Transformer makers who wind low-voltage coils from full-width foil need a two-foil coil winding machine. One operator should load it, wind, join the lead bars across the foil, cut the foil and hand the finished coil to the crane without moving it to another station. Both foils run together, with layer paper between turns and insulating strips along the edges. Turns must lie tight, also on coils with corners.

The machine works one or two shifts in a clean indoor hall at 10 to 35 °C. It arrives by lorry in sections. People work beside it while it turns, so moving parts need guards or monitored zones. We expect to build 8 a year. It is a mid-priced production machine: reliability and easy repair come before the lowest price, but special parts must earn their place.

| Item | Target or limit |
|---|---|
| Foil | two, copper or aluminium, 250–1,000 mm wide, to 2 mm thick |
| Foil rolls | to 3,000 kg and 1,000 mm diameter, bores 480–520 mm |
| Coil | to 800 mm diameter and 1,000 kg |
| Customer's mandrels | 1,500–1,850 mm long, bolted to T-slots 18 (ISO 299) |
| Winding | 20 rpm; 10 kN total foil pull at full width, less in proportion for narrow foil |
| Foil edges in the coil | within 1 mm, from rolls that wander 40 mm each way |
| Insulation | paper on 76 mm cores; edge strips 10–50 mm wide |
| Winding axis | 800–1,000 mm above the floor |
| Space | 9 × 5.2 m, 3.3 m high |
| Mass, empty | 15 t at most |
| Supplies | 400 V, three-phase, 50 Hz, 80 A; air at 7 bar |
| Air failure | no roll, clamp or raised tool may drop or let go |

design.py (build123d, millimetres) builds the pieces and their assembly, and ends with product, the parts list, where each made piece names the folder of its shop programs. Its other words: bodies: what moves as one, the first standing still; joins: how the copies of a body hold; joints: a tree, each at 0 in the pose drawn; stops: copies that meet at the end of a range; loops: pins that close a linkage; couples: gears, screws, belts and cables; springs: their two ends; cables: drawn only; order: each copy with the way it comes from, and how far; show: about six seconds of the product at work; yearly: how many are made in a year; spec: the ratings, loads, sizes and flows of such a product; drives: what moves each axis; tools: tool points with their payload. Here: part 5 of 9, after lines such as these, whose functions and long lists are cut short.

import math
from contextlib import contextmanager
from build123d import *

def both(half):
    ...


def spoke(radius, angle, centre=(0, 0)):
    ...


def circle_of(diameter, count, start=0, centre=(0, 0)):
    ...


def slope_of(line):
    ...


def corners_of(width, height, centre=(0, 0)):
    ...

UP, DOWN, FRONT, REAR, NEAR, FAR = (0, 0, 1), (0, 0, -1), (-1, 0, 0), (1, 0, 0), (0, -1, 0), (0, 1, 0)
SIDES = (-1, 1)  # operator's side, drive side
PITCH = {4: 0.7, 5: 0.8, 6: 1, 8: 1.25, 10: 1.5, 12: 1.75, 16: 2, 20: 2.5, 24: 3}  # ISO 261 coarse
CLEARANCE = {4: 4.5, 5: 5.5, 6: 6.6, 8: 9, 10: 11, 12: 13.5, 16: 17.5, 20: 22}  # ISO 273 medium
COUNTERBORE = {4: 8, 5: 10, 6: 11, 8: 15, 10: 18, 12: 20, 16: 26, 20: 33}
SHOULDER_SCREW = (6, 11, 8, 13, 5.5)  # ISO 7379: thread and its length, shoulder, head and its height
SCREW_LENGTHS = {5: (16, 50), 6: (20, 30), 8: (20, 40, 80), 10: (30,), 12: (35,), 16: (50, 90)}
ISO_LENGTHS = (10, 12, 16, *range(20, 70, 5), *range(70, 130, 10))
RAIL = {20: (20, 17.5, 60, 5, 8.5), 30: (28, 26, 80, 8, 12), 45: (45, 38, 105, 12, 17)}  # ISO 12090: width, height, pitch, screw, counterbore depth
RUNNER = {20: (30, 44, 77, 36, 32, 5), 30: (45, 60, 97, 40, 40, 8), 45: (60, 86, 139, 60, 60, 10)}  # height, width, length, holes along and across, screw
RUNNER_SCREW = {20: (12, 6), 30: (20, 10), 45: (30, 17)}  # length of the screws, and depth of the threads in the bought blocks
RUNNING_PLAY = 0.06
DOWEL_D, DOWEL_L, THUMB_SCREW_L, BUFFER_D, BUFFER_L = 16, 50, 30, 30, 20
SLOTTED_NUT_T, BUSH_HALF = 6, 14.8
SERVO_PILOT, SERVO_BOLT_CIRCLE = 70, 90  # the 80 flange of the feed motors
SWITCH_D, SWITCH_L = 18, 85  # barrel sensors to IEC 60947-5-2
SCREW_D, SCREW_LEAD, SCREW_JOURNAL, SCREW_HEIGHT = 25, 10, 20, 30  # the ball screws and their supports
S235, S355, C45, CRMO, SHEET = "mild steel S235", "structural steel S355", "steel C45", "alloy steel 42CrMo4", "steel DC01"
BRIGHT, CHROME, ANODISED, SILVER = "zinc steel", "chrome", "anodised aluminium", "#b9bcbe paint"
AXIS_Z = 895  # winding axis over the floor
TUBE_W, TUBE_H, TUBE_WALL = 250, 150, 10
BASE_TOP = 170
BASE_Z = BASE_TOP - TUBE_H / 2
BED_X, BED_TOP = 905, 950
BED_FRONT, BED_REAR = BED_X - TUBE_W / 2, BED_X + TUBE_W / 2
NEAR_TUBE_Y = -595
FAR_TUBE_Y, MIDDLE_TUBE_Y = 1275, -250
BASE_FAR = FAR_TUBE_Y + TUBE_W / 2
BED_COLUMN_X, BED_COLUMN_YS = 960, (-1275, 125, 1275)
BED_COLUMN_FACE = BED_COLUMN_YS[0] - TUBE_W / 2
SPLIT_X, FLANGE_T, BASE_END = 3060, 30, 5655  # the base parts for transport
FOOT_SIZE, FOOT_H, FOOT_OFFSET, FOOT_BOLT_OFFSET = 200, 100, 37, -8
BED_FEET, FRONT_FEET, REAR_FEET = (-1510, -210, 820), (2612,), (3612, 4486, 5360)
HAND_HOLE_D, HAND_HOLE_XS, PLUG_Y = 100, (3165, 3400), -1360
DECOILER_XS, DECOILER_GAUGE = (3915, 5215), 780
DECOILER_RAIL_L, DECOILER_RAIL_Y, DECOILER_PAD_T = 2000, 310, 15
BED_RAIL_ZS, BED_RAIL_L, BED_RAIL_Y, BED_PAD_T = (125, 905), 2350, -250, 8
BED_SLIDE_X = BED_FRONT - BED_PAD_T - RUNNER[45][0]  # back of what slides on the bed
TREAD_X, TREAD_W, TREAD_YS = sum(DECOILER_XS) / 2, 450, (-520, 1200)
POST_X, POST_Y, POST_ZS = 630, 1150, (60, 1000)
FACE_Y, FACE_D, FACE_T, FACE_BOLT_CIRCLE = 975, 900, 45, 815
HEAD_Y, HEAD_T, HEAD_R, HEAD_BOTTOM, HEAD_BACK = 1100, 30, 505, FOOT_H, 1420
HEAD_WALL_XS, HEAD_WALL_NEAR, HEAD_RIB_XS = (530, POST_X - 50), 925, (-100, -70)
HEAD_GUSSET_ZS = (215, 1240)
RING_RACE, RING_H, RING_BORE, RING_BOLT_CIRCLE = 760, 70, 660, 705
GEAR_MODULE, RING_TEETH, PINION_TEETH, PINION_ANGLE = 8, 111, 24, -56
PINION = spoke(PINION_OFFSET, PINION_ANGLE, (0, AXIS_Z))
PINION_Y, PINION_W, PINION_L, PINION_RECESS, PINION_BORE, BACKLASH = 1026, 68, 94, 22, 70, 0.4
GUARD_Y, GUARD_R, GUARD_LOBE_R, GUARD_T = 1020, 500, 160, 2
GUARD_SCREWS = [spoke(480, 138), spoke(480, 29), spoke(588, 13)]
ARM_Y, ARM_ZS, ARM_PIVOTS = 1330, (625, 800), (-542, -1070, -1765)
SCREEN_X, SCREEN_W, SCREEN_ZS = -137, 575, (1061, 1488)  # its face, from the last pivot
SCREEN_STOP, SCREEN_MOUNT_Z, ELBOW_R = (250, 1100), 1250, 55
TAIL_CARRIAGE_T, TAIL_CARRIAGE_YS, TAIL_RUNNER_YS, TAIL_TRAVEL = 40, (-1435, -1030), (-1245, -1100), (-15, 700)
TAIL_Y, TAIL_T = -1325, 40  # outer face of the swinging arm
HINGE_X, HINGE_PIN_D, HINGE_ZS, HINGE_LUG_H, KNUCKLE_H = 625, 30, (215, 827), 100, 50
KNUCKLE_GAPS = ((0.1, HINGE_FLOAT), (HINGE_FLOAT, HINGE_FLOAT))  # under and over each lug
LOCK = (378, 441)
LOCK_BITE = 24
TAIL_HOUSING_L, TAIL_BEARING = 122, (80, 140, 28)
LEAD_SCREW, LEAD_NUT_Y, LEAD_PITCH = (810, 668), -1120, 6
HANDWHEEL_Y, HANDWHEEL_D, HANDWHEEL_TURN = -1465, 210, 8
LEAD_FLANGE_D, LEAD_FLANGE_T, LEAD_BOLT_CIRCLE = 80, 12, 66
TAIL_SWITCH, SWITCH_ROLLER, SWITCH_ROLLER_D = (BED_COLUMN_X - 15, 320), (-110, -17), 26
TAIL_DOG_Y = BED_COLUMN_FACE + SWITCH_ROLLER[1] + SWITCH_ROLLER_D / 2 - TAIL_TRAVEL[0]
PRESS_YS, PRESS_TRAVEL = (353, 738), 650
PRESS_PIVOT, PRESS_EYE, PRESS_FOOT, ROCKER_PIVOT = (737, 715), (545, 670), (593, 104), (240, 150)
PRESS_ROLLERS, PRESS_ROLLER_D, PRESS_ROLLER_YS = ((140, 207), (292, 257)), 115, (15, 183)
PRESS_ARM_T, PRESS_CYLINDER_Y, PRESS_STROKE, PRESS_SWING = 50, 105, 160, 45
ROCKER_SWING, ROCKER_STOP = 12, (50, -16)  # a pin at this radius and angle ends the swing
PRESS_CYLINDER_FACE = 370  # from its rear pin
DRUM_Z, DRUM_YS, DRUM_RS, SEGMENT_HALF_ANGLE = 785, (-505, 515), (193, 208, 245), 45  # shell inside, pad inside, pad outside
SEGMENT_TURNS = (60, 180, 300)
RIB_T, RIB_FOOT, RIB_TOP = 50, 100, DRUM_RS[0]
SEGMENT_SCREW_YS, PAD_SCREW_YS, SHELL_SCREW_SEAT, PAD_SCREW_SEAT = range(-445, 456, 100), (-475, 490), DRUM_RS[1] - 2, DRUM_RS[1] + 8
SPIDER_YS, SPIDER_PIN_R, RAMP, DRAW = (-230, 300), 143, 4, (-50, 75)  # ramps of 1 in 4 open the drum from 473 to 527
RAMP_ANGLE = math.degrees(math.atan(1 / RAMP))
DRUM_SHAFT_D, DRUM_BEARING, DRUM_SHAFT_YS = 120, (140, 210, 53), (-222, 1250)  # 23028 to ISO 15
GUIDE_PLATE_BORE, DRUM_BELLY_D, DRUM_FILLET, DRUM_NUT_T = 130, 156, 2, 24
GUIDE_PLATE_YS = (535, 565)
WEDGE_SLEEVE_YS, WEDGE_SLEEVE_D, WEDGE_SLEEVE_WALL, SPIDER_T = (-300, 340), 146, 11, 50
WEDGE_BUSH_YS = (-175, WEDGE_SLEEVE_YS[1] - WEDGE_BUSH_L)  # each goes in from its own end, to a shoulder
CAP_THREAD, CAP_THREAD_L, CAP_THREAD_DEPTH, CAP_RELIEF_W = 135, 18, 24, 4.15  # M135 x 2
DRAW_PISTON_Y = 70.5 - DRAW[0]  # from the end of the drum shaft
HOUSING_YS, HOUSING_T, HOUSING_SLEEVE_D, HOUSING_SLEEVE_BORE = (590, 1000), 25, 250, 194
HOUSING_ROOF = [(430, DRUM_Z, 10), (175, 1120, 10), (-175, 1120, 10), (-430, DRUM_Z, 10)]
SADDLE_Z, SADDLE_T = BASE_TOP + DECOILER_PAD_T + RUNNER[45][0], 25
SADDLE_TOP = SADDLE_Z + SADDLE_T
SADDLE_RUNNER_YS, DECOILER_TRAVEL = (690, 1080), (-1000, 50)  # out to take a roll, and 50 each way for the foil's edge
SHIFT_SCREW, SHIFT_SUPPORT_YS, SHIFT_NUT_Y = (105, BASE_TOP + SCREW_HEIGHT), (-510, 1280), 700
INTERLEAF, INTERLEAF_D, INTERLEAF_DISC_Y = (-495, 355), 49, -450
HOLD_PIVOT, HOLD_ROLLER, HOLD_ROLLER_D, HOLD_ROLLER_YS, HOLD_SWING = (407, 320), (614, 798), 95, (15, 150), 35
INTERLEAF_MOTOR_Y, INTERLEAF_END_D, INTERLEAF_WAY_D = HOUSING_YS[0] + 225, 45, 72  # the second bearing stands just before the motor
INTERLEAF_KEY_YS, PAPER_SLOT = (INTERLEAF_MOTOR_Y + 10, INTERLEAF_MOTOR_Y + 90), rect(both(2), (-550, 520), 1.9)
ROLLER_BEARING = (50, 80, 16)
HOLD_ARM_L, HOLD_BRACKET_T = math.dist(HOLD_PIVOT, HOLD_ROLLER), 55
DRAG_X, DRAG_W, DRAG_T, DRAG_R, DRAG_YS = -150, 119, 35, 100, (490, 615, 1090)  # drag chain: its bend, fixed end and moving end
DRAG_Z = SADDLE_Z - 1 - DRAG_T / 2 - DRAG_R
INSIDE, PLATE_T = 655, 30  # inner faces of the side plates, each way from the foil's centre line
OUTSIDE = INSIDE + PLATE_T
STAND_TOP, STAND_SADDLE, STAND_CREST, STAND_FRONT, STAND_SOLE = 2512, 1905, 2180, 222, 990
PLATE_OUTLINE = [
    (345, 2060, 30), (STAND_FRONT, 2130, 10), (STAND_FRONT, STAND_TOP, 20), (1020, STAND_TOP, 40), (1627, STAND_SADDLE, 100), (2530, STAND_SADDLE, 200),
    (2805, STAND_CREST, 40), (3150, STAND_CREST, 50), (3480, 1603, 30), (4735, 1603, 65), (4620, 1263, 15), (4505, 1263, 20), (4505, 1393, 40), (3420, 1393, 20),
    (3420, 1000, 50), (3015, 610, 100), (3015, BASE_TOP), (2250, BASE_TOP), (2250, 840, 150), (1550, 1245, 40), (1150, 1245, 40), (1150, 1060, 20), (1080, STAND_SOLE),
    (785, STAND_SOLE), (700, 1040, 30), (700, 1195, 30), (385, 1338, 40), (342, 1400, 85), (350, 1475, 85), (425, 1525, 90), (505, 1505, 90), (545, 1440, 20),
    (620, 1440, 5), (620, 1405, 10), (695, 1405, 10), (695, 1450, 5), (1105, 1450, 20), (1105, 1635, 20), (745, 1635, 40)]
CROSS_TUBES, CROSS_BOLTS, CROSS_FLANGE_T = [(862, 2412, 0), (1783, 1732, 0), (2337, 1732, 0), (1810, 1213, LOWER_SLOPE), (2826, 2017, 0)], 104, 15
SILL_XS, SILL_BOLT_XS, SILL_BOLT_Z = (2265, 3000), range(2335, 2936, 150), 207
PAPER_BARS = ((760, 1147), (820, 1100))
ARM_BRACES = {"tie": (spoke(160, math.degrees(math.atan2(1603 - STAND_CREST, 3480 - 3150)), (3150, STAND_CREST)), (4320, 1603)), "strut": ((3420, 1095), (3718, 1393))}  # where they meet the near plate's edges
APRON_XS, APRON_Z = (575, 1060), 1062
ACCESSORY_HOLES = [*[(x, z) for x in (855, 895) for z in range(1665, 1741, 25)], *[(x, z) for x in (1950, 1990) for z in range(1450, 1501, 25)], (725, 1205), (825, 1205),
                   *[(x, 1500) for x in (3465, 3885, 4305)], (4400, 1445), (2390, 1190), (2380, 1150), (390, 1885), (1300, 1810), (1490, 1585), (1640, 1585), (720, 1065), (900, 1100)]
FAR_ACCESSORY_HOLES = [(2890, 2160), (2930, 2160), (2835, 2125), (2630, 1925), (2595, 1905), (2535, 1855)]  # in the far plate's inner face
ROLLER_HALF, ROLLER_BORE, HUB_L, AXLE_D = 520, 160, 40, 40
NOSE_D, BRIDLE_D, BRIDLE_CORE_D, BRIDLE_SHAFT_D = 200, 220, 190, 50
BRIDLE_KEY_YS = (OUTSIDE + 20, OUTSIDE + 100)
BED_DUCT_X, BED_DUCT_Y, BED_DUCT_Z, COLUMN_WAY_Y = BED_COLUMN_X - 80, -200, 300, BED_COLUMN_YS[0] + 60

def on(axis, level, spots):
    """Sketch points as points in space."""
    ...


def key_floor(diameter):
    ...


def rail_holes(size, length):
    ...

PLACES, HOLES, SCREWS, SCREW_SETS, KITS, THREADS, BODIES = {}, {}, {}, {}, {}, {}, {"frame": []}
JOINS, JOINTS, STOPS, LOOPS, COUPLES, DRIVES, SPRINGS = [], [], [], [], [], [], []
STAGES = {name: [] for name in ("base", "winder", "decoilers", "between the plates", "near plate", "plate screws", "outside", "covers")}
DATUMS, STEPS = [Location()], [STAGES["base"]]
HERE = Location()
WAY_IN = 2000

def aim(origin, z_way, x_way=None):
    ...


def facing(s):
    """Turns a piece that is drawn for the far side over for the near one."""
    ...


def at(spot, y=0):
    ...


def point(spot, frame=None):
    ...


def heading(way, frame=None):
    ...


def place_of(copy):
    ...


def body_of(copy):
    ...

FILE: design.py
@contextmanager
def datum(frame):
    """What follows is placed from this frame."""
    DATUMS.append(DATUMS[-1] * frame)
    yield
    DATUMS.pop()


@contextmanager
def stage(name):
    STEPS.append(STAGES[name])
    yield
    STEPS.pop()


@contextmanager
def aside(name, way):
    """A group that is built on the bench and then goes in as one."""
    STEPS.append([])
    yield
    steps = STEPS.pop()
    STEPS[-1] += [{"group": name, "steps": steps}, {"put": ["@" + name], **way_in(way)}]


@contextmanager
def together():
    """Parts that come from their supplier as one unit."""
    STEPS.append([])
    yield
    steps = STEPS.pop()
    STEPS[-1].append({**steps[0], "put": [copy for step in steps for copy in step["put"]]})


def way_in(way):
    if isinstance(way, str):
        return {"in_place": way}
    return {"path": [heading(move) for move in way]} if isinstance(way, list) else {"from": heading(way), "travel": WAY_IN}


def new_copy(piece, place, body):
    PLACES.setdefault(piece, []).append(DATUMS[-1] * place)
    BODIES.setdefault(body, []).append(f"{piece}-{len(PLACES[piece])}")
    return BODIES[body][-1]


def join(copy, **joins):
    for word, others in joins.items():
        JOINS.extend([copy, other, word] for other in ([others] if isinstance(others, str) else others))


def put(piece, place=HERE, way=UP, body="frame", **joins):
    """One copy: its place, the way it comes from, its body and what it is welded, pressed or clamped to."""
    copy = new_copy(piece, place, body)
    STEPS[-1].append({"put": [copy], **way_in(way)})
    join(copy, **joins)
    return copy


def unit(fixed, moving, place, way, fixed_body, moving_body):
    """The two parts of a bought unit."""
    pair = [new_copy(fixed, place, fixed_body), new_copy(moving, place, moving_body)]
    STEPS[-1].append({"put": pair, **way_in(way)})
    return pair


def bearing(name, spot, way, housing, journal):
    """A rolling bearing that is pressed home to spot from that way."""
    outer, inner = unit(name + " outer ring", name + " inner ring", aim(spot, way), way, body_of(housing), body_of(journal))
    join(outer, press=housing)
    join(inner, press=journal)


def hole(copy, axis, kind, d, start, end, **more):
    frame = place_of(copy).inverse() * DATUMS[-1] * axis
    entry = {"kind": kind, "d": d, "at": [round(v, 3) for v in point((0, 0, -start), frame)], "along": heading(DOWN, frame), "depth": end - start, **more}
    if entry not in HOLES.setdefault(copy.rpartition("-")[0], []):
        HOLES[copy.rpartition("-")[0]].append(entry)


def holes_for(m, length, axis, grip, through, into, sunk, wall):
    for copy in [through] if isinstance(through, str) else through:
        hole(copy, axis, "clearance", CLEARANCE[m], 0, grip)
        if sunk:
            hole(copy, axis, "counterbore", COUNTERBORE[m], 0, sunk)
    hole(into, axis, "tapped", m, grip, grip + wall if wall else sunk + length + 2 * PITCH[m], pitch=PITCH[m])


def screw(m, spots, way, grip, through, into, sunk=0, bite=1.2, standard="ISO4762", path=None, wall=0, length=None, set_for=None):
    """Screws from that way at spots on the outer face, through a grip, into a tapped piece (or one for each) by bite diameters or more.
    set_for names a pattern whose screws are listed as one set."""
    length = length or next(n for n in SCREW_LENGTHS[m] if n >= grip - sunk + bite * m)
    axes, tapped = [aim(spot, way) for spot in spots], [into] * len(spots) if isinstance(into, str) else into
    for axis, seat in zip(axes, tapped):
        holes_for(m, length, axis, grip, through, seat, sunk, wall)
    if set_for:
        piece, axes = f"{set_for} screws M{m}x{length}", [aim(sum(map(Vector, spots), Vector()) / len(spots), way, Vector(spots[1]) - Vector(spots[0]))]
        SCREW_SETS[piece] = m, length, [tuple(point(spot, axes[0].inverse())) for spot in spots]
    else:
        piece = f"{'Socket screw' if standard == 'ISO4762' else 'Hexagon bolt'} M{m}x{length}"
        SCREWS[piece] = standard, m, length
    STEPS[-1].append({"put": [new_copy(piece, axis * Pos(0, 0, -sunk), body_of(seat)) for axis in axes], **way_in(path or way), **({} if path else {"travel": sunk + length + 5})})
    return STEPS[-1][-1]["put"]


def fix(m, spots, way, grip, item, into, sunk=0, bite=1.2, standard="ISO4762", wall=0, through=None, tall=0):
    """Screws that hold a bought item, and are drawn and listed with it."""
    length = next(n for n in ISO_LENGTHS if n >= grip - sunk + bite * m)
    seats = KITS.setdefault(item.rpartition("-")[0], {}).setdefault((standard, m, length, tall), [])
    for axis in [aim(spot, way) for spot in spots]:
        holes_for(m, length, axis, grip, item if through is None else through, into, sunk, wall)
        frame = place_of(item).inverse() * DATUMS[-1] * axis
        if (seat := ([round(v, 3) for v in point((0, 0, -sunk), frame)], heading(UP, frame))) not in seats:
            seats.append(seat)


def dowel(spot, way, through, into):
    """A pin that is driven flush into a hole reamed through both pieces."""
    axis = aim(spot, way)
    hole(through, axis, "dowel", DOWEL_D, 0, PLATE_T)
    hole(into, axis, "dowel", DOWEL_D, PLATE_T, DOWEL_L + 2)
    put("Dowel pin", axis * Pos(0, 0, -DOWEL_L), [tuple(Vector(way) * (DOWEL_L + 5))], body_of(into), press=[through, into])


def thread(male, female, d, pitch, *ends, male_ends=None):
    """Two pieces that screw together between two points. male_ends: where the outer thread is the longer one."""
    for copy, (start, end) in ((male, male_ends or ends), (female, ends)):
        frame = place_of(copy).inverse() * DATUMS[-1]
        entry = {"male": copy == male, "d": d, "pitch": pitch, "from": point(start, frame), "to": point(end, frame)}
        if entry not in THREADS.setdefault(copy.rpartition("-")[0], []):
            THREADS[copy.rpartition("-")[0]].append(entry)


def screw_in(piece, place, into, d, pitch, depth, way=NEAR):
    """A fitting with a threaded stem along its y axis."""
    with datum(place):
        hole(into, aim((0, 0, 0), NEAR), "tapped", d, 0, depth + 2 * pitch, pitch=pitch)
        thread(fitting := put(piece, way=way, body=body_of(into)), into, d, pitch, (0, 0, 0), (0, depth, 0))
    return fitting


def chain_end(chain, trough, half, radius, ys):
    """Two screws hold the fixed end of a drag chain to its trough."""
    fix(5, [(x, ys[1] - 20, 5 - radius - DRAG_T / 2) for x in both(half)], UP, 5, chain, trough, bite=1, wall=3)


def thumb_screw(tip, way, into, wall):
    """It comes through a wall that begins and ends so far above its tip."""
    with datum(aim(tip, way)):
        hole(into, Pos(0, 0, wall[1]), "tapped", 6, 0, wall[1] - wall[0], pitch=PITCH[6])
        thread(put("Thumb screw", way=[(0, 0, wall[1] + 5)], body=body_of(into)), into, 6, PITCH[6], *[(0, 0, z) for z in wall], male_ends=[(0, 0, 0), (0, 0, THUMB_SCREW_L)])


def guard_screws(spots, depth, face, wall):
    """Shoulder screws from the near side, through a guard's face that stands off its wall."""
    m, length, shoulder = SHOULDER_SCREW[:3]
    screws = []
    for spot in spots:
        with datum(aim(spot, NEAR)):
            hole(face, HERE, "clearance", CLEARANCE[shoulder], 0, GUARD_T)
            hole(wall, HERE, "tapped", m, depth, depth + length + 2 * PITCH[m], pitch=PITCH[m])
            screws.append(new_copy(f"Shoulder screw {depth}", HERE, body_of(wall)))
            thread(screws[-1], wall, m, PITCH[m], (0, 0, -depth), (0, 0, -depth - length))
    STEPS[-1].append({"put": screws, **way_in(NEAR), "travel": depth + length + 5})


def stop_button(box, place):
    with datum(place):
        thread(put("Stop button", way=NEAR, body=body_of(box)), box, 22, 1, (0, 0, 0), (0, 20, 0))


def switch(piece, place, into, wall):
    """A barrel sensor that is screwed through a wall. wall: how far behind the sensing face it enters and leaves it."""
    way = FAR if wall[0] < wall[1] else NEAR
    with datum(place):
        hole(into, aim((0, -wall[0], 0), way), "tapped", SWITCH_D, 0, abs(wall[1] - wall[0]), pitch=1)
        thread(put(piece, way=way, body=body_of(into)), into, SWITCH_D, 1, *[(0, -depth, 0) for depth in wall], male_ends=[(0, 10 - SWITCH_L, 0), (0, 0, 0)])


def ball_screw(name, piece, nut_y, holder, side=-1, nut_piece="Ball nut", lead=SCREW_LEAD):
    """A ball screw along y, with its nut screwed to the holder's face on that side."""
    nut, spindle = new_copy(nut_piece, Pos(0, nut_y, 0) * facing(-side), name), new_copy(piece, HERE, name + " screw")
    STEPS[-1].append({"put": [nut, spindle], **way_in((0, side, 0))})
    fix(6, [(x, nut_y + 10 * side, 0) for x in both(26)], (0, side, 0), 10, nut, holder)
    couple(name + " screw", name, (spindle, nut), ratio=-360 / lead, unit=True)
    joint(name + " screw", "hinge", "frame", (0, 0, 0), FAR)
    return spindle


def feed_motor(name, spindle, end, face, seat):
    """Coupling and servo motor at the far end of a ball screw."""
    coupling = put("Screw coupling", Pos(0, end, 0), FAR, name + " screw", press=spindle)
    motor = unit("Feed motor case", "Feed motor shaft", Pos(0, face, 0), FAR, "frame", name + " screw")
    join(motor[1], press=coupling)
    fix(6, on("y", face + 8, circle_of(SERVO_BOLT_CIRCLE, 4, 45)), FAR, 8, motor[0], seat)
    return motor


def guide(piece, size, length, middle, way, along, seat, runners, pad=([], 0), path=UP, stops=(), braked=(), brake="Braked"):
    """A profile rail on its seat, with a screw in every hole; those numbered in stops have tall heads.
    It comes with its runner blocks (distance from the middle, body); those numbered in braked hold it."""
    _, height, _, m, sunk = RAIL[size]
    with datum(aim(middle, way, along)):
        with together():
            rail = put(piece, way=path, body=body_of(seat))
            blocks = [put(f"{brake + ' runner' if k in braked else 'Runner'} block {size}", Pos(x, 0, 0), body=body) for k, (x, body) in enumerate(runners)]
        xs = rail_holes(size, length)
        for x in xs:
            tall = sunk - m + round((RUNNER[size][0] - height) * 0.6) if x in [xs[k] for k in stops] else 0
            fix(m, [(x, 0, height - sunk)], UP, height + pad[1] - sunk, rail, seat, bite=1, through=pad[0], tall=tall)
    return rail, blocks


def onto_runners(carriage, blocks, grip, sunk=0):
    """Four screws through a carriage into each runner block."""
    for runner in blocks:
        size = int(runner.rpartition("-")[0].split()[-1])
        (height, _, _, along, across, m), (length, depth) = RUNNER[size], RUNNER_SCREW[size]
        with datum(DATUMS[-1].inverse() * place_of(runner)):
            screw(m, on("z", height + grip, corners_of(along, across)), UP, grip, carriage, runner, sunk, wall=depth, length=length, set_for=f"Runner {size}")


def joint(name, kind, parent, spot, axis, span=None, **more):
    """A joint, which moves the body of the same name."""
    JOINTS.append({"name": name, "type": kind, "on": parent, "moves": name, "at": point(spot), "axis": heading(axis), **({"range": list(span)} if span else {}), **more})


def drive(name, pair, rated, peak, speed, brake=False, **more):
    DRIVES.append({"joint": name, "by": list(pair), "rated": rated, "peak": peak, "speed": speed, "brake": brake, **more})


def stop(name, value, one, other):
    STOPS.append({"joint": name, "at": value, "between": [one, other]})


def couple(follows, leader, between, **more):
    COUPLES.append({"follows": follows, "drive": leader, "between": list(between), **more})


def made(name, material, finish, **more):
    return name, {"folder": name.lower().replace(" ", "_"), "material": material, "finish": finish, **({"threads": THREADS[name]} if name in THREADS else {}), **more}


def bought(name, sold_as, material=None, finish=None, grams=None, **more):
    tapped = [h for h in HOLES.get(name, []) if h["kind"] == "tapped"]
    threads = THREADS.get(name, []) + [{"male": False, "d": h["d"], "pitch": h["pitch"], "from": h["at"], "to": list(Vector(h["at"]) + Vector(h["along"]) * h["depth"])} for h in tapped]
    for (_, m, length, _), seats in KITS.get(name, {}).items():
        threads += [{"male": True, "d": m, "pitch": PITCH[m], "from": spot, "to": list(Vector(spot) - Vector(way) * length)} for spot, way in seats]
    return name, {key: value for key, value in {"bought": sold_as, "material": material, "finish": finish, "grams": grams, "threads": threads, **more}.items() if value}


def screw_set(name, m, length, spots):
    threads = [{"male": True, "d": m, "pitch": PITCH[m], "from": [x, y, 0], "to": [x, y, -length]} for x, y, _ in spots]
    grams = round(len(spots) * 0.0062 * m * m * (length + 1.8 * m))
    return bought(name, f"set of {len(spots)} screws ISO 4762, M{m} x {length}, class 10.9", CRMO, BRIGHT, grams, threads=threads)


def copies(name, shape):
    return [place * shape for place in PLACES[name]]


def fit_base():
    feet = []

    def seats(tube, places):
        for place in places:
            feet.append((place, tube, put("Foot seat", place * Pos(0, 0, FOOT_H), DOWN, weld=tube)))

    def side_tubes(end, xs, abutting):
        tubes, flanges = [], []
        for name, y, s in (("Near", NEAR_TUBE_Y, -1), ("Far", FAR_TUBE_Y, 1)):
            tubes.append(put(f"{name} {end} tube", Pos(0, y, BASE_Z), weld=abutting))
            flanges.append(put("Joint flange", Pos(SPLIT_X, y, BASE_Z) * Rot(0, 180 * (end == "rear"), 0), weld=tubes[-1]))
            seats(tubes[-1], [Pos(x, y + s * FOOT_OFFSET, 0) * Rot(0, 0, 90 + 90 * s) for x in xs])
        return tubes, flanges

    lower = put("Bed lower tube", Pos(BED_X, 0, BASE_Z) * Rot(0, 0, 90))
    seats(lower, [Pos(BED_X - FOOT_OFFSET, y, 0) * Rot(0, 0, -90) for y in BED_FEET])
    inner = [put("Stand tube", Pos(BED_REAR, -NEAR_TUBE_Y, BASE_Z), weld=lower), put("Middle tube", Pos(BED_REAR, MIDDLE_TUBE_Y, BASE_Z), weld=lower)]
    cross = put("Wide cross tube", Pos(SPLIT_X - FLANGE_T - TUBE_W / 2, 0, BASE_Z), weld=inner)
    _, front_flanges = side_tubes("front", FRONT_FEET, [lower, cross])
    columns = [put("Bed column", Pos(BED_COLUMN_X, y, BASE_TOP), weld=lower) for y in BED_COLUMN_YS]
    upper = put("Bed upper tube", Pos(BED_X, 0, BED_TOP - TUBE_H / 2), weld=columns)
    for tube, z in zip((lower, upper), BED_RAIL_ZS):
        put("Bed rail pad", Pos(BED_FRONT, BED_RAIL_Y, z), FRONT, weld=tube)
    pads = [put("Head post pad", Pos(BED_FRONT, POST_Y, z), FRONT, weld=tube) for tube, z in ((lower, POST_ZS[0] + 50), (upper, BED_TOP - TUBE_H / 2))]
    put("Head post", Pos(POST_X, POST_Y, 0), FRONT, weld=put("Head post plate", Pos(POST_X, POST_Y, 0), FRONT, weld=pads))
    with aside("rear base", REAR):
        tubes, rear_flanges = side_tubes("rear", REAR_FEET, put("Wide cross tube", Pos(SPLIT_X + FLANGE_T + TUBE_W / 2, 0, BASE_Z)))
        for x in [centre + s * DECOILER_GAUGE / 2 for centre in DECOILER_XS for s in SIDES]:
            put("Decoiler rail pad", Pos(x, DECOILER_RAIL_Y, BASE_TOP), weld=put("Rail tube", Pos(x, 0, BASE_Z), weld=tubes))
        for x in DECOILER_XS:
            put("Drag chain trough", Pos(x + DRAG_X, 0, DRAG_Z - DRAG_R - DRAG_T / 2 - 3), weld=tubes)
    for y, rear, front in zip((NEAR_TUBE_Y, FAR_TUBE_Y), rear_flanges, front_flanges):  # through the hand holes
        screw(16, [(SPLIT_X + FLANGE_T, y + v, BASE_Z + 15) for v in (-25, 0, 25)], REAR, FLANGE_T, rear, front, path=[(92, 0, 0), (0, 0, 200)])
    for place, tube, seat in feet:
        with datum(place):
            screw(16, [(x, FOOT_BOLT_OFFSET, BASE_TOP) for x in (both(30) if place.position.Y < 0 else [0])], UP, BASE_TOP - FOOT_H, [tube, seat], put("Levelling wedge", way=NEAR), standard="ISO4017")
    tread = put("Tread plate", Pos(TREAD_X, 0, BASE_TOP))
    for tube, y in zip(tubes, (TREAD_YS[0] + 15, TREAD_YS[1] - 15)):
        screw(6, [(TREAD_X, y, BASE_TOP + 5)], UP, 5, tread, tube)
    put("Tube plug", Pos(BED_X, PLUG_Y, BED_TOP), press=upper)


def fit_headstock():
    with stage("winder"):
        with aside("headstock", FRONT):
            plate = put("Head plate", Pos(0, HEAD_Y, 0))
            wall = put("Head wall", way=REAR, weld=plate)
            sole = put("Head sole", Pos(0, 0, HEAD_BOTTOM), FAR, weld=[plate, wall])
            rib = put("Head rib", way=FAR, weld=[plate, sole])
            put("Head shelf", Pos(HEAD_RIB_XS[0], HEAD_Y + HEAD_T, 925), FAR, weld=[plate, rib])
            for z in HEAD_GUSSET_ZS:
                put("Head gusset", Pos(HEAD_WALL_XS[0], HEAD_Y, z), NEAR, weld=[plate, wall])
        screw(16, [(HEAD_WALL_XS[0], y, z) for y, z in ((990, 160), (990, 858), (990, 944), (1310, 260), (1310, 944))], FRONT, 50, wall, "Head post-1", sunk=17, bite=1)
        screw(16, [(FOOT_BOLT_OFFSET, 1250, HEAD_BOTTOM + HEAD_T)], UP, HEAD_T, sole, put("Levelling wedge", Pos(0, 1250, 0) * Rot(0, 0, -90), FRONT))
        inner, outer = new_copy("Slewing inner ring", Pos(0, HEAD_Y, AXIS_Z), "frame"), new_copy("Slewing outer ring", Pos(0, FACE_Y + FACE_T, AXIS_Z), "spindle")
        STEPS[-1].append({"put": [inner, outer], **way_in(NEAR)})
        fix(16, on("y", HEAD_Y - RING_H, circle_of(RING_BOLT_CIRCLE, 8, 11, (0, AXIS_Z))), NEAR, RING_H, inner, plate, sunk=17)
        in_mesh = Rot(0, -90 - PINION_ANGLE, 0)
        with together():
            motor = [put("Main gear motor", at(PINION, HEAD_Y + HEAD_T), FAR), put("Main gear shaft", at(PINION, HEAD_Y + HEAD_T) * in_mesh, FAR, "pinion")]
        fix(16, on("y", HEAD_Y + HEAD_T + 22, [spoke(178, a, PINION) for a in (15, 165, 225, 315)]), FAR, 22, motor[0], plate)
        pinion = put("Pinion", at(PINION, PINION_Y) * in_mesh, NEAR, "pinion", press=motor[1])
        end_plate = put("Pinion end plate", at(PINION, PINION_Y + PINION_RECESS), NEAR, "pinion")
        screw(16, on("y", PINION_Y + PINION_RECESS - 8, [PINION]), NEAR, 9, end_plate, motor[1])
        for s in SIDES:
            with datum(Pos(0, 0, AXIS_Z) * Rot(0, -PINION_ANGLE, 0)):
                with aside(f"gear guard {s + 1}", NEAR):
                    face = put("Gear guard face", Pos(0, GUARD_Y + GUARD_T / 2, 0) * facing(s))
                    put("Gear guard rim", Pos(0, (GUARD_Y + GUARD_T + HEAD_Y) / 2, 0) * facing(s), FAR, weld=face)
                guard_screws([(x, GUARD_Y, s * z) for x, z in GUARD_SCREWS], HEAD_Y - GUARD_Y, face, plate)
        faceplate = put("Faceplate", Pos(0, FACE_Y, AXIS_Z), NEAR, "spindle")
        screw(16, on("y", FACE_Y, circle_of(FACE_BOLT_CIRCLE, 24, 7.5, (0, AXIS_Z))), NEAR, FACE_T, faceplate, outer, sunk=16)
        hole(faceplate, aim(on("y", FACE_Y + FACE_T / 2, [spoke(FACE_D / 2, -15, (0, AXIS_Z))])[0], on("y", 0, [spoke(1, -15)])[0]), "tapped", 16, 0, 32, pitch=PITCH[16])  # for an eye bolt
        screw(6, [(HEAD_WALL_XS[0] - 6, 950, 1090 + z) for z in both(36)], FRONT, 6, put("Index sensor", Pos(HEAD_WALL_XS[0], 950, 1090), NEAR), wall, path=[(-25, 0, 0), (0, -100, 0)])
    joint("spindle", "hinge", "frame", (0, HEAD_Y - RING_H / 2, AXIS_Z), FAR)
    joint("pinion", "hinge", "frame", (PINION[0], HEAD_Y + HEAD_T, PINION[1]), FAR)
    couple("pinion", "spindle", (pinion, outer), ratio=-RING_TEETH / PINION_TEETH)
    drive("spindle", motor, 7400, 11000, 156, brake=True)


def fit_control_arm():
    names, bodies = ("root", "link", "beam", "head"), ("frame", "arm shoulder", "arm elbow", "panel swivel")
    with stage("covers"), datum(Pos(0, ARM_Y, 0)):
        parts = [new_copy("Support arm " + name, Pos(x, 0, 0), body) for name, x, body in zip(names, (ARM_PIVOTS[0], *ARM_PIVOTS), bodies)]
        STEPS[-1].append({"put": parts, **way_in(FRONT)})
        fix(10, on("x", HEAD_RIB_XS[0] - 15, corners_of(100, 120, (0, ARM_ZS[1]))), FRONT, 15, parts[0], "Head rib-1")
        face = ARM_PIVOTS[2] + SCREEN_X
        panel, glass = unit("Control panel", "Control panel glass", Pos(face, 0, 0), FRONT, bodies[3], bodies[3])
        join(glass, glue=panel)
        screw(6, on("x", face + 75, corners_of(120, 120, (0, SCREEN_MOUNT_Z))), REAR, 15, parts[3], panel)
        stop_button(panel, Pos(face, *SCREEN_STOP) * Rot(0, 0, -90))
        for k, span in enumerate(((-60, 90), (-90, 90), (-150, 150))):
            joint(bodies[k + 1], "hinge", bodies[k], (ARM_PIVOTS[k], 0, 740 if k < 2 else 865), UP, span, holds_by=parts[k:k + 2])


def roller_pair(name, arm, spot, piece):
    """Two covered rollers on one axle, which turns in a bush of the arm between them."""
    with datum(Pos(spot[0], 0, spot[1])):
        put("Roller bush", way=NEAR, body=body_of(arm), press=arm)
        axle = put("Roller pair axle", way=NEAR, body=name)
        for s in SIDES:
            core = put(piece + " core", facing(s), (0, s, 0), name, press=axle)
            put(piece + " tyre", facing(s), (0, s, 0), name, glue=core)
        joint(name, "hinge", body_of(arm), (0, 0, 0), FAR)


def pressing_arm(n, runners):
    slide, lever, barrels, rods, rocking = (f"press {word} {n}" for word in ("slide", "arm", "cylinders", "stroke", "rocker"))
    lean = math.degrees(math.atan2(PRESS_EYE[0] - PRESS_FOOT[0], PRESS_EYE[1] - PRESS_FOOT[1]))
    pivot, foot, eye, tip = on("y", 0, (PRESS_PIVOT, PRESS_FOOT, PRESS_EYE, ROCKER_PIVOT))
    joint(slide, "slide", "frame", (BED_SLIDE_X, 0, BED_RAIL_ZS[1]), NEAR, (0, PRESS_TRAVEL), **({"after": {"press slide 1": PRESS_TRAVEL}} if n == 2 else {}))
    joint(lever, "hinge", slide, pivot, FAR, (0, PRESS_SWING))
    joint(barrels, "hinge", slide, foot, FAR)
    joint(rods, "slide", barrels, foot, heading(UP, Rot(0, lean, 0)), (0, PRESS_STROKE))
    joint(rocking, "hinge", lever, tip, FAR, both(ROCKER_SWING), holds_by="load")
    LOOPS.append({"between": [rods, lever], "at": point(eye), "axis": FAR})
    with aside(lever, FRONT):
        plate = put("Press slide", body=slide)
        cheeks = [put("Press cheek", Pos(pivot) * Pos(0, 65 * s, 0), REAR, slide, weld=plate) for s in SIDES]
        base = put("Press foot plate", way=FRONT, body=slide, weld=plate)
        lugs = [put("Press foot lug", at(PRESS_FOOT, y), FRONT, slide, weld=base) for y in both(PRESS_CYLINDER_Y)]
        for s, lug in zip(SIDES, lugs):
            put("Press arm bush", at(PRESS_FOOT, s * PRESS_CYLINDER_Y), (0, s, 0), slide, press=lug)
    onto_runners([base, plate], runners[:1], 45, sunk=25)
    onto_runners(plate, runners[1:], 25, sunk=8)
    pairs = [unit("Press cylinder", "Press cylinder rod", Pos(foot) * Rot(0, lean, 0) * Pos(0, s * PRESS_CYLINDER_Y, PRESS_CYLINDER_FACE), UP, barrels, rods) for s in SIDES]
    put("Press foot pin", Pos(foot), NEAR, barrels, press=[pair[0] for pair in pairs])
    with aside(rocking, FRONT):
        arm = put("Press arm", body=lever)
        put("Press arm bush", Pos(pivot), NEAR, lever, press=arm)
        for s in SIDES:
            put("Press eye spacer", Pos(eye) * facing(s), (0, s, 0), lever, press=arm)
        with aside(f"bushed rocker {n}", FRONT):
            put("Lead screw bush", Pos(tip) * Pos(0, -10, 0), NEAR, rocking, press=(rocker := put("Rocker", body=rocking)))
        put("Fork pin", Pos(tip), NEAR, lever, press=arm)
        pin = put("Dowel pin", aim(on("y", PRESS_ARM_T / 2, [spoke(*ROCKER_STOP, ROCKER_PIVOT)])[0], NEAR), NEAR, lever, press=arm)
        for end in both(ROCKER_SWING):
            stop(rocking, end, rocker, pin)
        for letter, spot in zip("ab", PRESS_ROLLERS):
            roller_pair(f"press roller {n}{letter}", rocker, spot, "Press roller")
    put("Press pivot pin", Pos(pivot), NEAR, slide, press=cheeks)
    put("Press eye pin", Pos(eye), NEAR, rods, press=[pair[1] for pair in pairs])
    drive(lever, pairs[0], 2300, 2800, 20, brake=True)  # two cylinders on a lever of 165 to 195 mm


def tailstock(runners):
    slide, swing, lock, spindle, wheel = "tailstock slide", "tailstock swing", "tailstock lock", "tail spindle", "handwheel"
    x, z = LEAD_SCREW
    with aside("tail carriage", FRONT):
        carriage = put("Tail carriage", Pos(BED_SLIDE_X, 0, 0), body=slide)
        knuckles = [[put("Hinge knuckle", Pos(HINGE_X, TAIL_Y, level + s * ((HINGE_LUG_H + KNUCKLE_H) / 2 + gap)), FRONT, slide, weld=carriage) for s, gap in zip(SIDES, gaps)] for level, gaps in zip(HINGE_ZS, KNUCKLE_GAPS)]
        bracket = put("Lock bracket", Pos(LOCK[0], TAIL_Y + TAIL_T, LOCK[1]), FRONT, slide, weld=carriage)
        switch("Proximity switch", Pos(LOCK[0] + 170, TAIL_Y + TAIL_T + 2, LOCK[1]) * facing(-1), bracket, (48, -2))
        holder = put("Lead nut bracket", Pos(x, LEAD_NUT_Y, z), REAR, slide, weld=carriage)
        put("Tail dog", Pos(BED_SLIDE_X, TAIL_DOG_Y, TAIL_SWITCH[1]), REAR, slide, weld=carriage)
        hole(carriage, Pos(BED_SLIDE_X - TAIL_CARRIAGE_T / 2, -1175, 960), "tapped", 16, 0, 32, pitch=PITCH[16])  # for an eye bolt
        nut, lead = new_copy("Lead nut", Pos(x, LEAD_NUT_Y, z), slide), new_copy("Lead screw", Pos(x, 0, z) * Rot(0, HANDWHEEL_TURN, 0), wheel)
        STEPS[-1].append({"put": [nut, lead], **way_in(NEAR)})
        join(nut, press=holder)
        fix(6, on("y", LEAD_NUT_Y - LEAD_FLANGE_T, circle_of(LEAD_BOLT_CIRCLE, 4, 45, LEAD_SCREW)), NEAR, LEAD_FLANGE_T, nut, holder, sunk=6)
        for end, y, way, met in zip(TAIL_TRAVEL, (-15 - LEAD_FLANGE_T, 40), (NEAR, FAR), (nut, holder)):
            stop(slide, end, met, put("Stop collar", Pos(x, LEAD_NUT_Y + end + y, z), way, wheel, press=lead))
        bearings = []
        for y, way in ((BED_COLUMN_FACE - 20, NEAR), (-20, FAR)):
            bearings.append((y, put("Lead screw bracket", Pos(x, y, z), way)))
            put("Lead screw bush", Pos(x, y, z), way, press=bearings[-1][1])
        put("Lead screw guard", Pos(x, 0, z), REAR, weld=bearings[1][1])
    onto_runners(carriage, runners, TAIL_CARRIAGE_T, sunk=20)
    for k, (y, plate) in enumerate(bearings):
        screw(10, [(x + 132, y, z - 40 + v) for v in both(18)], NEAR, 20, plate, f"Bed column-{k + 1}", sunk=10, path=[(0, -60, 0), (150, 0, 0), (0, 0, WAY_IN)])
    put("Handwheel", Pos(x, HANDWHEEL_Y, z) * Rot(0, HANDWHEEL_TURN, 0), NEAR, wheel, press=lead)
    with datum(Pos(0, TAIL_Y, 0)):
        with aside("tail arm", NEAR):
            arm = put("Tail arm", body=swing)
            for level in HINGE_ZS:
                lug = put("Hinge lug", Pos(HINGE_X, 0, level), NEAR, swing, weld=arm)
            boss = put("Lock boss", Pos(LOCK[0], 0, LOCK[1]), NEAR, swing, weld=arm)
            put("Tail flag", Pos(0, TAIL_T, 0), FAR, swing, weld=arm)
            for k, level in enumerate(HINGE_ZS):
                for s in SIDES:
                    put("Roller bush", Pos(HINGE_X, 0, level + s * (HINGE_LUG_H / 2 - BUSH_HALF)) * Rot(90, 0, 0), [(0, 0, 60 * s), (0, -200, 0)], swing, press=f"Hinge lug-{k + 1}")
            with datum(Pos(0, 0, AXIS_Z)):
                housing = put("Tail housing", way=NEAR, body=swing)
                screw(8, on("y", -TAIL_HOUSING_L, circle_of(200, 8)), NEAR, TAIL_HOUSING_L, housing, arm, sunk=54)
                bearing("Tail bearing", (0, TAIL_T - TAIL_BEARING[2], 0), FAR, housing, journal := new_copy("Tail spindle", HERE, spindle))
                STEPS[-1].append({"put": [journal], **way_in(FAR)})
                bearing("Tail bearing", (0, TAIL_BEARING[2] - TAIL_HOUSING_L, 0), NEAR, housing, journal)
                thread(journal, put("Tail lock nut", Pos(0, -TAIL_HOUSING_L, 0), NEAR, spindle), 80, 2, (0, -140, 0), (0, -TAIL_HOUSING_L, 0))
                fix(16, on("y", 185, circle_of(235, 3, 30)), FAR, 115, put("Tail chuck", Pos(0, 70, 0), FAR, spindle), journal, sunk=52, bite=1)
            screw(5, on("y", -8, ((270, 785), (479, 630), (479, 365))), NEAR, 8, put("Grease line cover", way=NEAR, body=swing), arm, sunk=4)
        for level, pair in zip(HINGE_ZS, knuckles):
            put("Hinge pin", Pos(HINGE_X, 0, level) * Rot(90, 0, 0), [(0, 0, 210), (0, -200, 0)], slide, press=pair[1])
        with datum(Pos(LOCK[0], 0, LOCK[1]) * Rot(0, -5, 0)):
            bolt = put("Lock screw", way=NEAR, body=lock)
            put("Lock lever", Pos(0, -60, 0), [(0, 0, -30), (0, -100, 0)], lock, press=bolt)
            thread(bolt, bracket, 24, PITCH[24], (0, TAIL_T, 0), (0, TAIL_T + LOCK_BITE, 0))
        undone = 360 * (LOCK_BITE / PITCH[24] + 1)
        joint(slide, "slide", "frame", (BED_SLIDE_X, 150, BED_RAIL_ZS[1]), FAR, TAIL_TRAVEL)
        joint(swing, "hinge", slide, (HINGE_X, 0, HINGE_ZS[1]), UP, (0, 90), after={lock: -undone})
        joint(lock, "screw", slide, (LOCK[0], 0, LOCK[1]), FAR, (-undone, 0), pitch=PITCH[24], comes_out=True)
        joint(spindle, "hinge", swing, (0, 0, AXIS_Z), FAR)
        joint(wheel, "hinge", "frame", (x, 0, z), FAR)
    stop(swing, 0, arm, bracket)
    couple(wheel, slide, (lead, nut), ratio=-360 / LEAD_PITCH, unit=True)


def fit_bed_slides():
    with stage("winder"):
        runners = [(y - BED_RAIL_Y, "tailstock slide") for y in TAIL_RUNNER_YS] + [(y - BED_RAIL_Y, f"press slide {k + 1}") for k, y in enumerate(PRESS_YS)]
        rows = [guide("Bed rail", 45, BED_RAIL_L, (BED_FRONT - BED_PAD_T, BED_RAIL_Y, z), FRONT, FAR, tube, runners, pad=(f"Bed rail pad-{k + 1}", BED_PAD_T), stops=(0, -1), braked=(2, 3) * k)[1] for k, (z, tube) in enumerate(zip(BED_RAIL_ZS, ("Bed lower tube-1", "Bed upper tube-1")))]
        screw(5, [(BED_FRONT - 3, -485 + y, 837) for y in both(270)], FRONT, 3, put("Bed scale", Pos(BED_FRONT, -485, 840), FRONT), "Bed upper tube-1")
        duct = put("Bed duct", Pos(BED_COLUMN_X - 50, BED_DUCT_Y, BED_DUCT_Z) * Rot(0, 0, -90), FRONT)
        for k, y in enumerate(BED_COLUMN_YS[:2]):
            fix(5, [(BED_COLUMN_X - 110, y, BED_DUCT_Z)], FRONT, 60, duct, f"Bed column-{k + 1}", sunk=58)
        for copy in (duct, "Bed column-1"):
            hole(copy, aim((BED_DUCT_X, COLUMN_WAY_Y, BED_DUCT_Z + 12), FRONT), "way", 45, 0, 50)
        screw_in("Tail switch", at(TAIL_SWITCH, BED_COLUMN_FACE), "Bed column-1", 12, 1, 8)
        for k in (1, 0):
            with datum(Pos(0, PRESS_YS[k], 0)):
                pressing_arm(k + 1, [row[2 + k] for row in rows])
        tailstock(rows[0][:2] + rows[1][:2])

def drum(n, housing, back):
    turning, draw = f"drum {n}", f"drum {n} expansion"
    near, far = HOUSING_YS
    joint(turning, "hinge", body_of(housing), (0, near, 0), FAR)
    joint(draw, "slide", turning, (0, 0, 0), FAR, DRAW)
    with aside(turning, NEAR):
        spindle = put("Drum shaft", body=turning)
        bearing("Drum bearing", (0, near - 5 + DRUM_BEARING[2], 0), NEAR, housing, spindle)
    bearing("Drum bearing", (0, far - DRUM_BEARING[2], 0), FAR, housing, spindle)
    thread(spindle, put("Drum lock nut", Pos(0, far, 0), FAR, turning), DRUM_BEARING[0], 2, (0, far, 0), (0, far + DRUM_NUT_T + 3, 0))
    put("Drum keys", body=turning, press=spindle)
    motor = unit("Drum gear motor", "Drum gear hub", Pos(0, far, 0), FAR, body_of(housing), turning)
    join(motor[1], press=spindle)
    fix(12, on("y", far + 20, [spoke(150, a) for a in (-20, 90, 200)]), FAR, 20, motor[0], back)
    drive(turning, motor, 1100, 2500, 270, brake=True)
    ram = unit("Draw cylinder", "Draw piston", Pos(0, DRUM_SHAFT_YS[1], 0), FAR, turning, draw)
    fix(10, on("y", DRUM_SHAFT_YS[1] + 14, circle_of(76, 4)), FAR, 14, ram[0], spindle, sunk=5)
    drive(draw, ram, 18000, 18000, 40)
    rod = put("Draw rod", way=NEAR, body=draw)
    thread(rod, ram[1], 30, 2, *[(0, DRUM_SHAFT_YS[1] + DRAW_PISTON_Y + y, 0) for y in (0, 24.5)])
    with aside(draw, NEAR):
        tube = put("Wedge sleeve", body=draw)
        spiders = [put("Wedge spider", Pos(0, y, 0), (0, s, 0), draw, weld=tube) for s, y in zip(SIDES, SPIDER_YS)]
        for s, y in zip(SIDES, WEDGE_BUSH_YS):
            put("Wedge bush", Pos(0, y, 0), (0, s, 0), draw, press=tube)
        with datum(Pos(0, WEDGE_SLEEVE_YS[0], 0)):
            thread(put("Wedge cap", way=NEAR, body=draw), tube, CAP_THREAD, 2, (0, 0, 0), (0, CAP_THREAD_DEPTH, 0), male_ends=[(0, CAP_RELIEF_W, 0), (0, CAP_THREAD_L, 0)])
        put("Drum guide plate", way=FAR, body=turning, press=spindle)
        ribs = []
        for letter, turn in zip("abc", SEGMENT_TURNS):
            with datum(Rot(0, turn, 0)):
                ribs.append(put("Segment rib", body=f"segment {n}{letter}"))
                for y, spider in zip(SPIDER_YS, spiders):
                    put("Wedge pin", Pos(0, y, SPIDER_PIN_R) * Rot(-RAMP_ANGLE, 0, 0) * Rot(0, 0, 90), REAR, draw, press=spider)
                joint(body_of(ribs[-1]), "slide", turning, (0, GUIDE_PLATE_YS[0], SPIDER_PIN_R), UP, [d / RAMP for d in DRAW])
                LOOPS.append({"between": [body_of(ribs[-1]), draw], "type": "slot", "at": point((0, SPIDER_YS[1], SPIDER_PIN_R)), "axis": heading(REAR), "along": heading(Vector(0, RAMP, -1).normalized())})
        for rib, turn in zip(ribs, SEGMENT_TURNS):
            with datum(Rot(0, turn, 0)):
                with aside(body_of(rib), UP):
                    shell = put("Segment shell", body=body_of(rib))
                    put("Segment flange", Pos(0, GUIDE_PLATE_YS[0] - 0.1, 0), FAR, body_of(rib), weld=shell)
                screw(12, [(0, y, SHELL_SCREW_SEAT) for y in SEGMENT_SCREW_YS], UP, SHELL_SCREW_SEAT - RIB_TOP, [], rib, length=30, set_for="Segment")
                put("Segment pad", body=body_of(rib))
                screw(8, [(0, y, PAD_SCREW_SEAT) for y in PAD_SCREW_YS], UP, PAD_SCREW_SEAT - DRUM_RS[1], [], shell, path=[(0, 0, 60)], wall=DRUM_RS[1] - RIB_TOP)
    screw(16, [(0, WEDGE_SLEEVE_YS[0] - 16, 0)], NEAR, 13, [], rod)


def decoiler(n):
    shift, hold, rewind = f"decoiler {n} shift", f"hold-down arm {n}", f"interleaf shaft {n}"
    near, far = HOUSING_YS
    joint(shift, "slide", "frame", (DECOILER_GAUGE / 2, near, SADDLE_Z), FAR, DECOILER_TRAVEL)
    runners = []
    for k, s in enumerate(SIDES, 2 * n - 1):
        seat = (s * DECOILER_GAUGE / 2, DECOILER_RAIL_Y, BASE_TOP + DECOILER_PAD_T)
        runners += guide("Decoiler rail", 45, DECOILER_RAIL_L, seat, UP, FAR, f"Decoiler rail pad-{k}", [(y - DECOILER_RAIL_Y, shift) for y in SADDLE_RUNNER_YS], stops=(0, -1))[1]
    with datum(Pos(DRAG_X, 0, DRAG_Z)):
        chain_end(put("Drag chain"), f"Drag chain trough-{n}", 45, DRAG_R, DRAG_YS)
    screw_axis = Pos(SHIFT_SCREW[0], 0, SHIFT_SCREW[1])
    with aside(shift, UP):
        saddle = put("Saddle", Pos(0, 0, SADDLE_Z), body=shift)
        webs = [put("Housing web", Pos(x, 0, SADDLE_TOP), UP, shift, weld=saddle) for x in both(200)]
        front = put("Housing front", Pos(0, near, 0), NEAR, shift, weld=[saddle, *webs])
        back = put("Housing back", Pos(0, far - HOUSING_T, 0), FAR, shift, weld=[saddle, *webs])
        for wall, y in ((front, near + HOUSING_T / 2), (back, far - HOUSING_T / 2)):
            for x in both(120):
                hole(wall, Pos(x, y, HOUSING_ROOF[1][1]), "tapped", 12, 0, 26, pitch=PITCH[12])  # for eye bolts
        housing = put("Housing sleeve", Pos(0, 0, DRUM_Z), NEAR, shift, weld=[front, back])
        quill = put("Interleaf housing", at(INTERLEAF), FAR, shift, weld=front)
        with datum(screw_axis):
            spindle = ball_screw(shift, "Shift screw", SHIFT_NUT_Y, put("Shift nut holder", Pos(0, SHIFT_NUT_Y, 0), DOWN, shift, weld=saddle))
            supports = [put("Screw support", Pos(0, y, 0), (0, s, 0)) for s, y in zip(SIDES, SHIFT_SUPPORT_YS)]
    onto_runners(saddle, runners, SADDLE_T, sunk=11)
    with datum(screw_axis):
        for support, y, tube in zip(supports, SHIFT_SUPPORT_YS, ("Near rear tube-1", "Far rear tube-1")):
            screw(8, [(x, y, 0) for x in both(32)], UP, SCREW_HEIGHT, support, tube)
        motor = feed_motor(shift, spindle, BASE_FAR - 23, BASE_FAR + 12, put("Shift motor plate", Pos(0, BASE_FAR, 0), FAR, weld="Far rear tube-1"))
    drive(shift, motor, 1350, 4000, 100)
    with datum(Pos(HOLD_PIVOT[0], 0, HOLD_PIVOT[1])):
        bracket = put("Hold bracket", Pos(0, near, 0), NEAR, shift)
        screw(12, on("y", near - HOLD_BRACKET_T, ((-44, 28), (44, -28))), NEAR, HOLD_BRACKET_T, bracket, front, sunk=36)
        put("Hold bush", way=NEAR, body=shift, press=put("Hold tube", way=NEAR, body=shift, press=bracket, weld=bracket))
        actuator = unit("Hold actuator", "Hold actuator pinion", Pos(0, far, 0), FAR, shift, hold)
        fix(8, on("y", far + 100, ((-42, -32), (42, 45))), FAR, 100, actuator[0], back, sunk=32)
        hub = put("Hold hub", way=NEAR, body=hold, press=put("Hold shaft", way=NEAR, body=hold, press=actuator[1]))
        joint(hold, "hinge", shift, (0, 70, 0), NEAR, (0, HOLD_SWING))
    arm = put("Hold arm", at(HOLD_PIVOT) * Rot(0, -slope_of((HOLD_PIVOT, HOLD_ROLLER)), 0), NEAR, hold, press=hub)
    STEPS[-1][-2:] = STEPS[-1][:-3:-1]  # the arm goes on before its hub
    roller_pair(f"hold-down roller {n}", arm, HOLD_ROLLER, "Hold roller")
    drive(hold, actuator, 75, 75, 30)
    with datum(Pos(INTERLEAF[0], 0, INTERLEAF[1])):
        with aside(rewind, NEAR):
            winder = put("Interleaf shaft", body=rewind)
            bearing("Roller bearing", (0, near + ROLLER_BEARING[2], 0), NEAR, front, winder)
        bearing("Roller bearing", (0, INTERLEAF_MOTOR_Y - ROLLER_BEARING[2], 0), FAR, quill, winder)
        put("Motor key", Pos(0, INTERLEAF_KEY_YS[0] - BRIDLE_KEY_YS[0], key_floor(INTERLEAF_END_D) - key_floor(BRIDLE_SHAFT_D)), body=rewind, press=winder)
        motor = unit("Interleaf motor", "Interleaf motor hub", Pos(0, INTERLEAF_MOTOR_Y, 0), FAR, shift, rewind)
        fix(8, on("y", INTERLEAF_MOTOR_Y + 12, corners_of(92, 92)), FAR, 12, motor[0], quill)
        join(winder, press=motor[1])
        flange = put("Interleaf disc", Pos(0, INTERLEAF_DISC_Y, 0), NEAR, rewind)  # it is set to the paper's width, and slides off with the paper
        thumb_screw(((INTERLEAF_D - RUNNING_PLAY) / 2, INTERLEAF_DISC_Y - 30, 0), REAR, flange, (0, (66 - INTERLEAF_D + RUNNING_PLAY) / 2))
        joint(rewind, "hinge", shift, (0, near, 0), FAR)
    drive(rewind, motor, 30, 45, 2580)
    with datum(Pos(0, 0, DRUM_Z)):
        drum(n, housing, back)
    cover = put("Housing cover", body=shift)
    for s, wall, y in zip(SIDES, (front, back), (near + HOUSING_T / 2, far - HOUSING_T / 2)):
        screw(6, [(433 * s, y, 680)], (s, 0, 0), 3, cover, wall)


def fit_decoilers():
    with stage("decoilers"):
        with datum(Pos(TREAD_X + 65, 284, BASE_TOP + 9)):
            screw(5, [(x, 36, 0) for x in (25, 115)], UP, 4, put("Roll sensor stand"), "Tread plate-1", bite=0.8)
        for k, x in enumerate(DECOILER_XS):
            with datum(Pos(x, 0, 0)):
                decoiler(k + 1)


NEAR_PLATE, FAR_PLATE = PLATES = "Near side plate-1", "Far side plate-1"
FIXING = "plate screws", "between the plates"
CLAMPS, WELD_CLAMPS = ("front clamp", "rear clamp"), ("front weld clamp", "rear weld clamp")


def tie(ends, m, spots, sunk=None, sides=SIDES, far_spots=None, pin=None):
    """Screws, and a dowel at pin, through the side plates into the ends of a cross member. The far plate takes each member as it comes."""
    for s, end in zip(sides, [ends] * 2 if isinstance(ends, str) else ends):
        with stage(FIXING[s > 0]):
            screw(m, on("y", s * OUTSIDE, far_spots if far_spots and s > 0 else spots), (0, s, 0), PLATE_T, PLATES[s > 0], end, m + 1 if sunk is None else sunk, bite=1)
            if pin:
                dowel(on("y", s * OUTSIDE, [pin])[0], (0, s, 0), PLATES[s > 0], end)


def idle_roller(name, tube_piece, axle_piece, parent):
    """A roller on two ball bearings, with its standing axle."""
    axle, tube = put(axle_piece, body=parent), put(tube_piece, way=NEAR, body=name)
    for s in SIDES:
        hub = put("Roller hub", Pos(0, s * ROLLER_HALF, 0) * facing(s), (0, s, 0), name, press=tube)
        bearing("Roller bearing", (0, s * (ROLLER_HALF - ROLLER_BEARING[2]), 0), (0, s, 0), hub, axle)
    joint(name, "hinge", parent, (0, 0, 0), FAR)
    return axle, tube


def fit_stand():
    with stage("base"):
        sills = [put("Stand sill", Pos(0, s * (INSIDE - 30), BASE_TOP), weld=tube) for s, tube in zip(SIDES, ("Near front tube-1", "Stand tube-1"))]
        pads = [put("Stand pad", Pos(BED_X, s * OUTSIDE, BED_TOP), weld="Bed upper tube-1") for s in SIDES]
    for s, name, y, when, pad in zip(SIDES, ("Near", "Far"), (-OUTSIDE, INSIDE), ("near plate", "between the plates"), pads):
        with stage(when):
            with aside(name + " side", NEAR if s < 0 else UP):
                foot = put("Stand foot", Pos(BED_X, s * (OUTSIDE + 25), STAND_SOLE) * Rot(0, 0, 90 - 90 * s), (0, s, 0), weld=put(name + " side plate", Pos(0, y, 0)))
            screw(16, [(BED_X + x, s * (OUTSIDE + 28), STAND_SOLE + 60) for x in both(40)], UP, 60, foot, pad, standard="ISO4017")
    tie(sills, 16, [(x, SILL_BOLT_Z) for x in SILL_BOLT_XS], sunk=10, far_spots=[(x, SILL_BOLT_Z) for x in SILL_BOLT_XS[::2]])
    with stage("between the plates"):
        for k, (x, z, lean) in enumerate(CROSS_TUBES):
            with datum(Pos(x, 0, z) * Rot(0, lean, 0)):
                with aside(f"cross tube {k + 1}", NEAR):
                    tube = put("Cross tube")
                    ends = [put("Cross tube flange", Pos(0, s * (INSIDE - CROSS_FLANGE_T / 2), 0), (0, s, 0), weld=tube) for s in SIDES]
                tie(ends, 10, corners_of(CROSS_BOLTS, CROSS_BOLTS))
        with aside("apron", NEAR):
            apron = put("Apron")
            ledges = [put("Apron ledge", Pos(0, s * (INSIDE - 12.5), APRON_Z), DOWN, weld=apron) for s in SIDES]
        tie(ledges, 6, [(x, APRON_Z - 12.5) for x in (760, 1030)])
        for plate, spots in zip(PLATES, (on("y", -OUTSIDE, ACCESSORY_HOLES), on("y", INSIDE, FAR_ACCESSORY_HOLES))):
            for spot in spots:
                hole(plate, aim(spot, NEAR), "tapped", 8, 0, 16, pitch=PITCH[8])
        for spot in PAPER_BARS:
            tie(put("Guide bar", at(spot), NEAR), 16, [spot], sunk=22)
    with stage("covers"):
        for (which, ends), angles in zip(ARM_BRACES.items(), ((slope_of(PLATE_OUTLINE[7:9]) + 90, 90), (0, -90))):
            brace = put("Arm " + which, at(ends[0], -OUTSIDE + 10) * Rot(0, -slope_of(ends), 0), NEAR)
            for spot, angle in zip(ends, angles):
                screw(8, on("y", PLATE_T / 2 - OUTSIDE, [spoke(50, angle, spot)]), on("y", 0, [spoke(1, angle)])[0], 50, brace, NEAR_PLATE, sunk=40, path=[on("y", 0, [spoke(70, angle)])[0], (0, -WAY_IN, 0)])
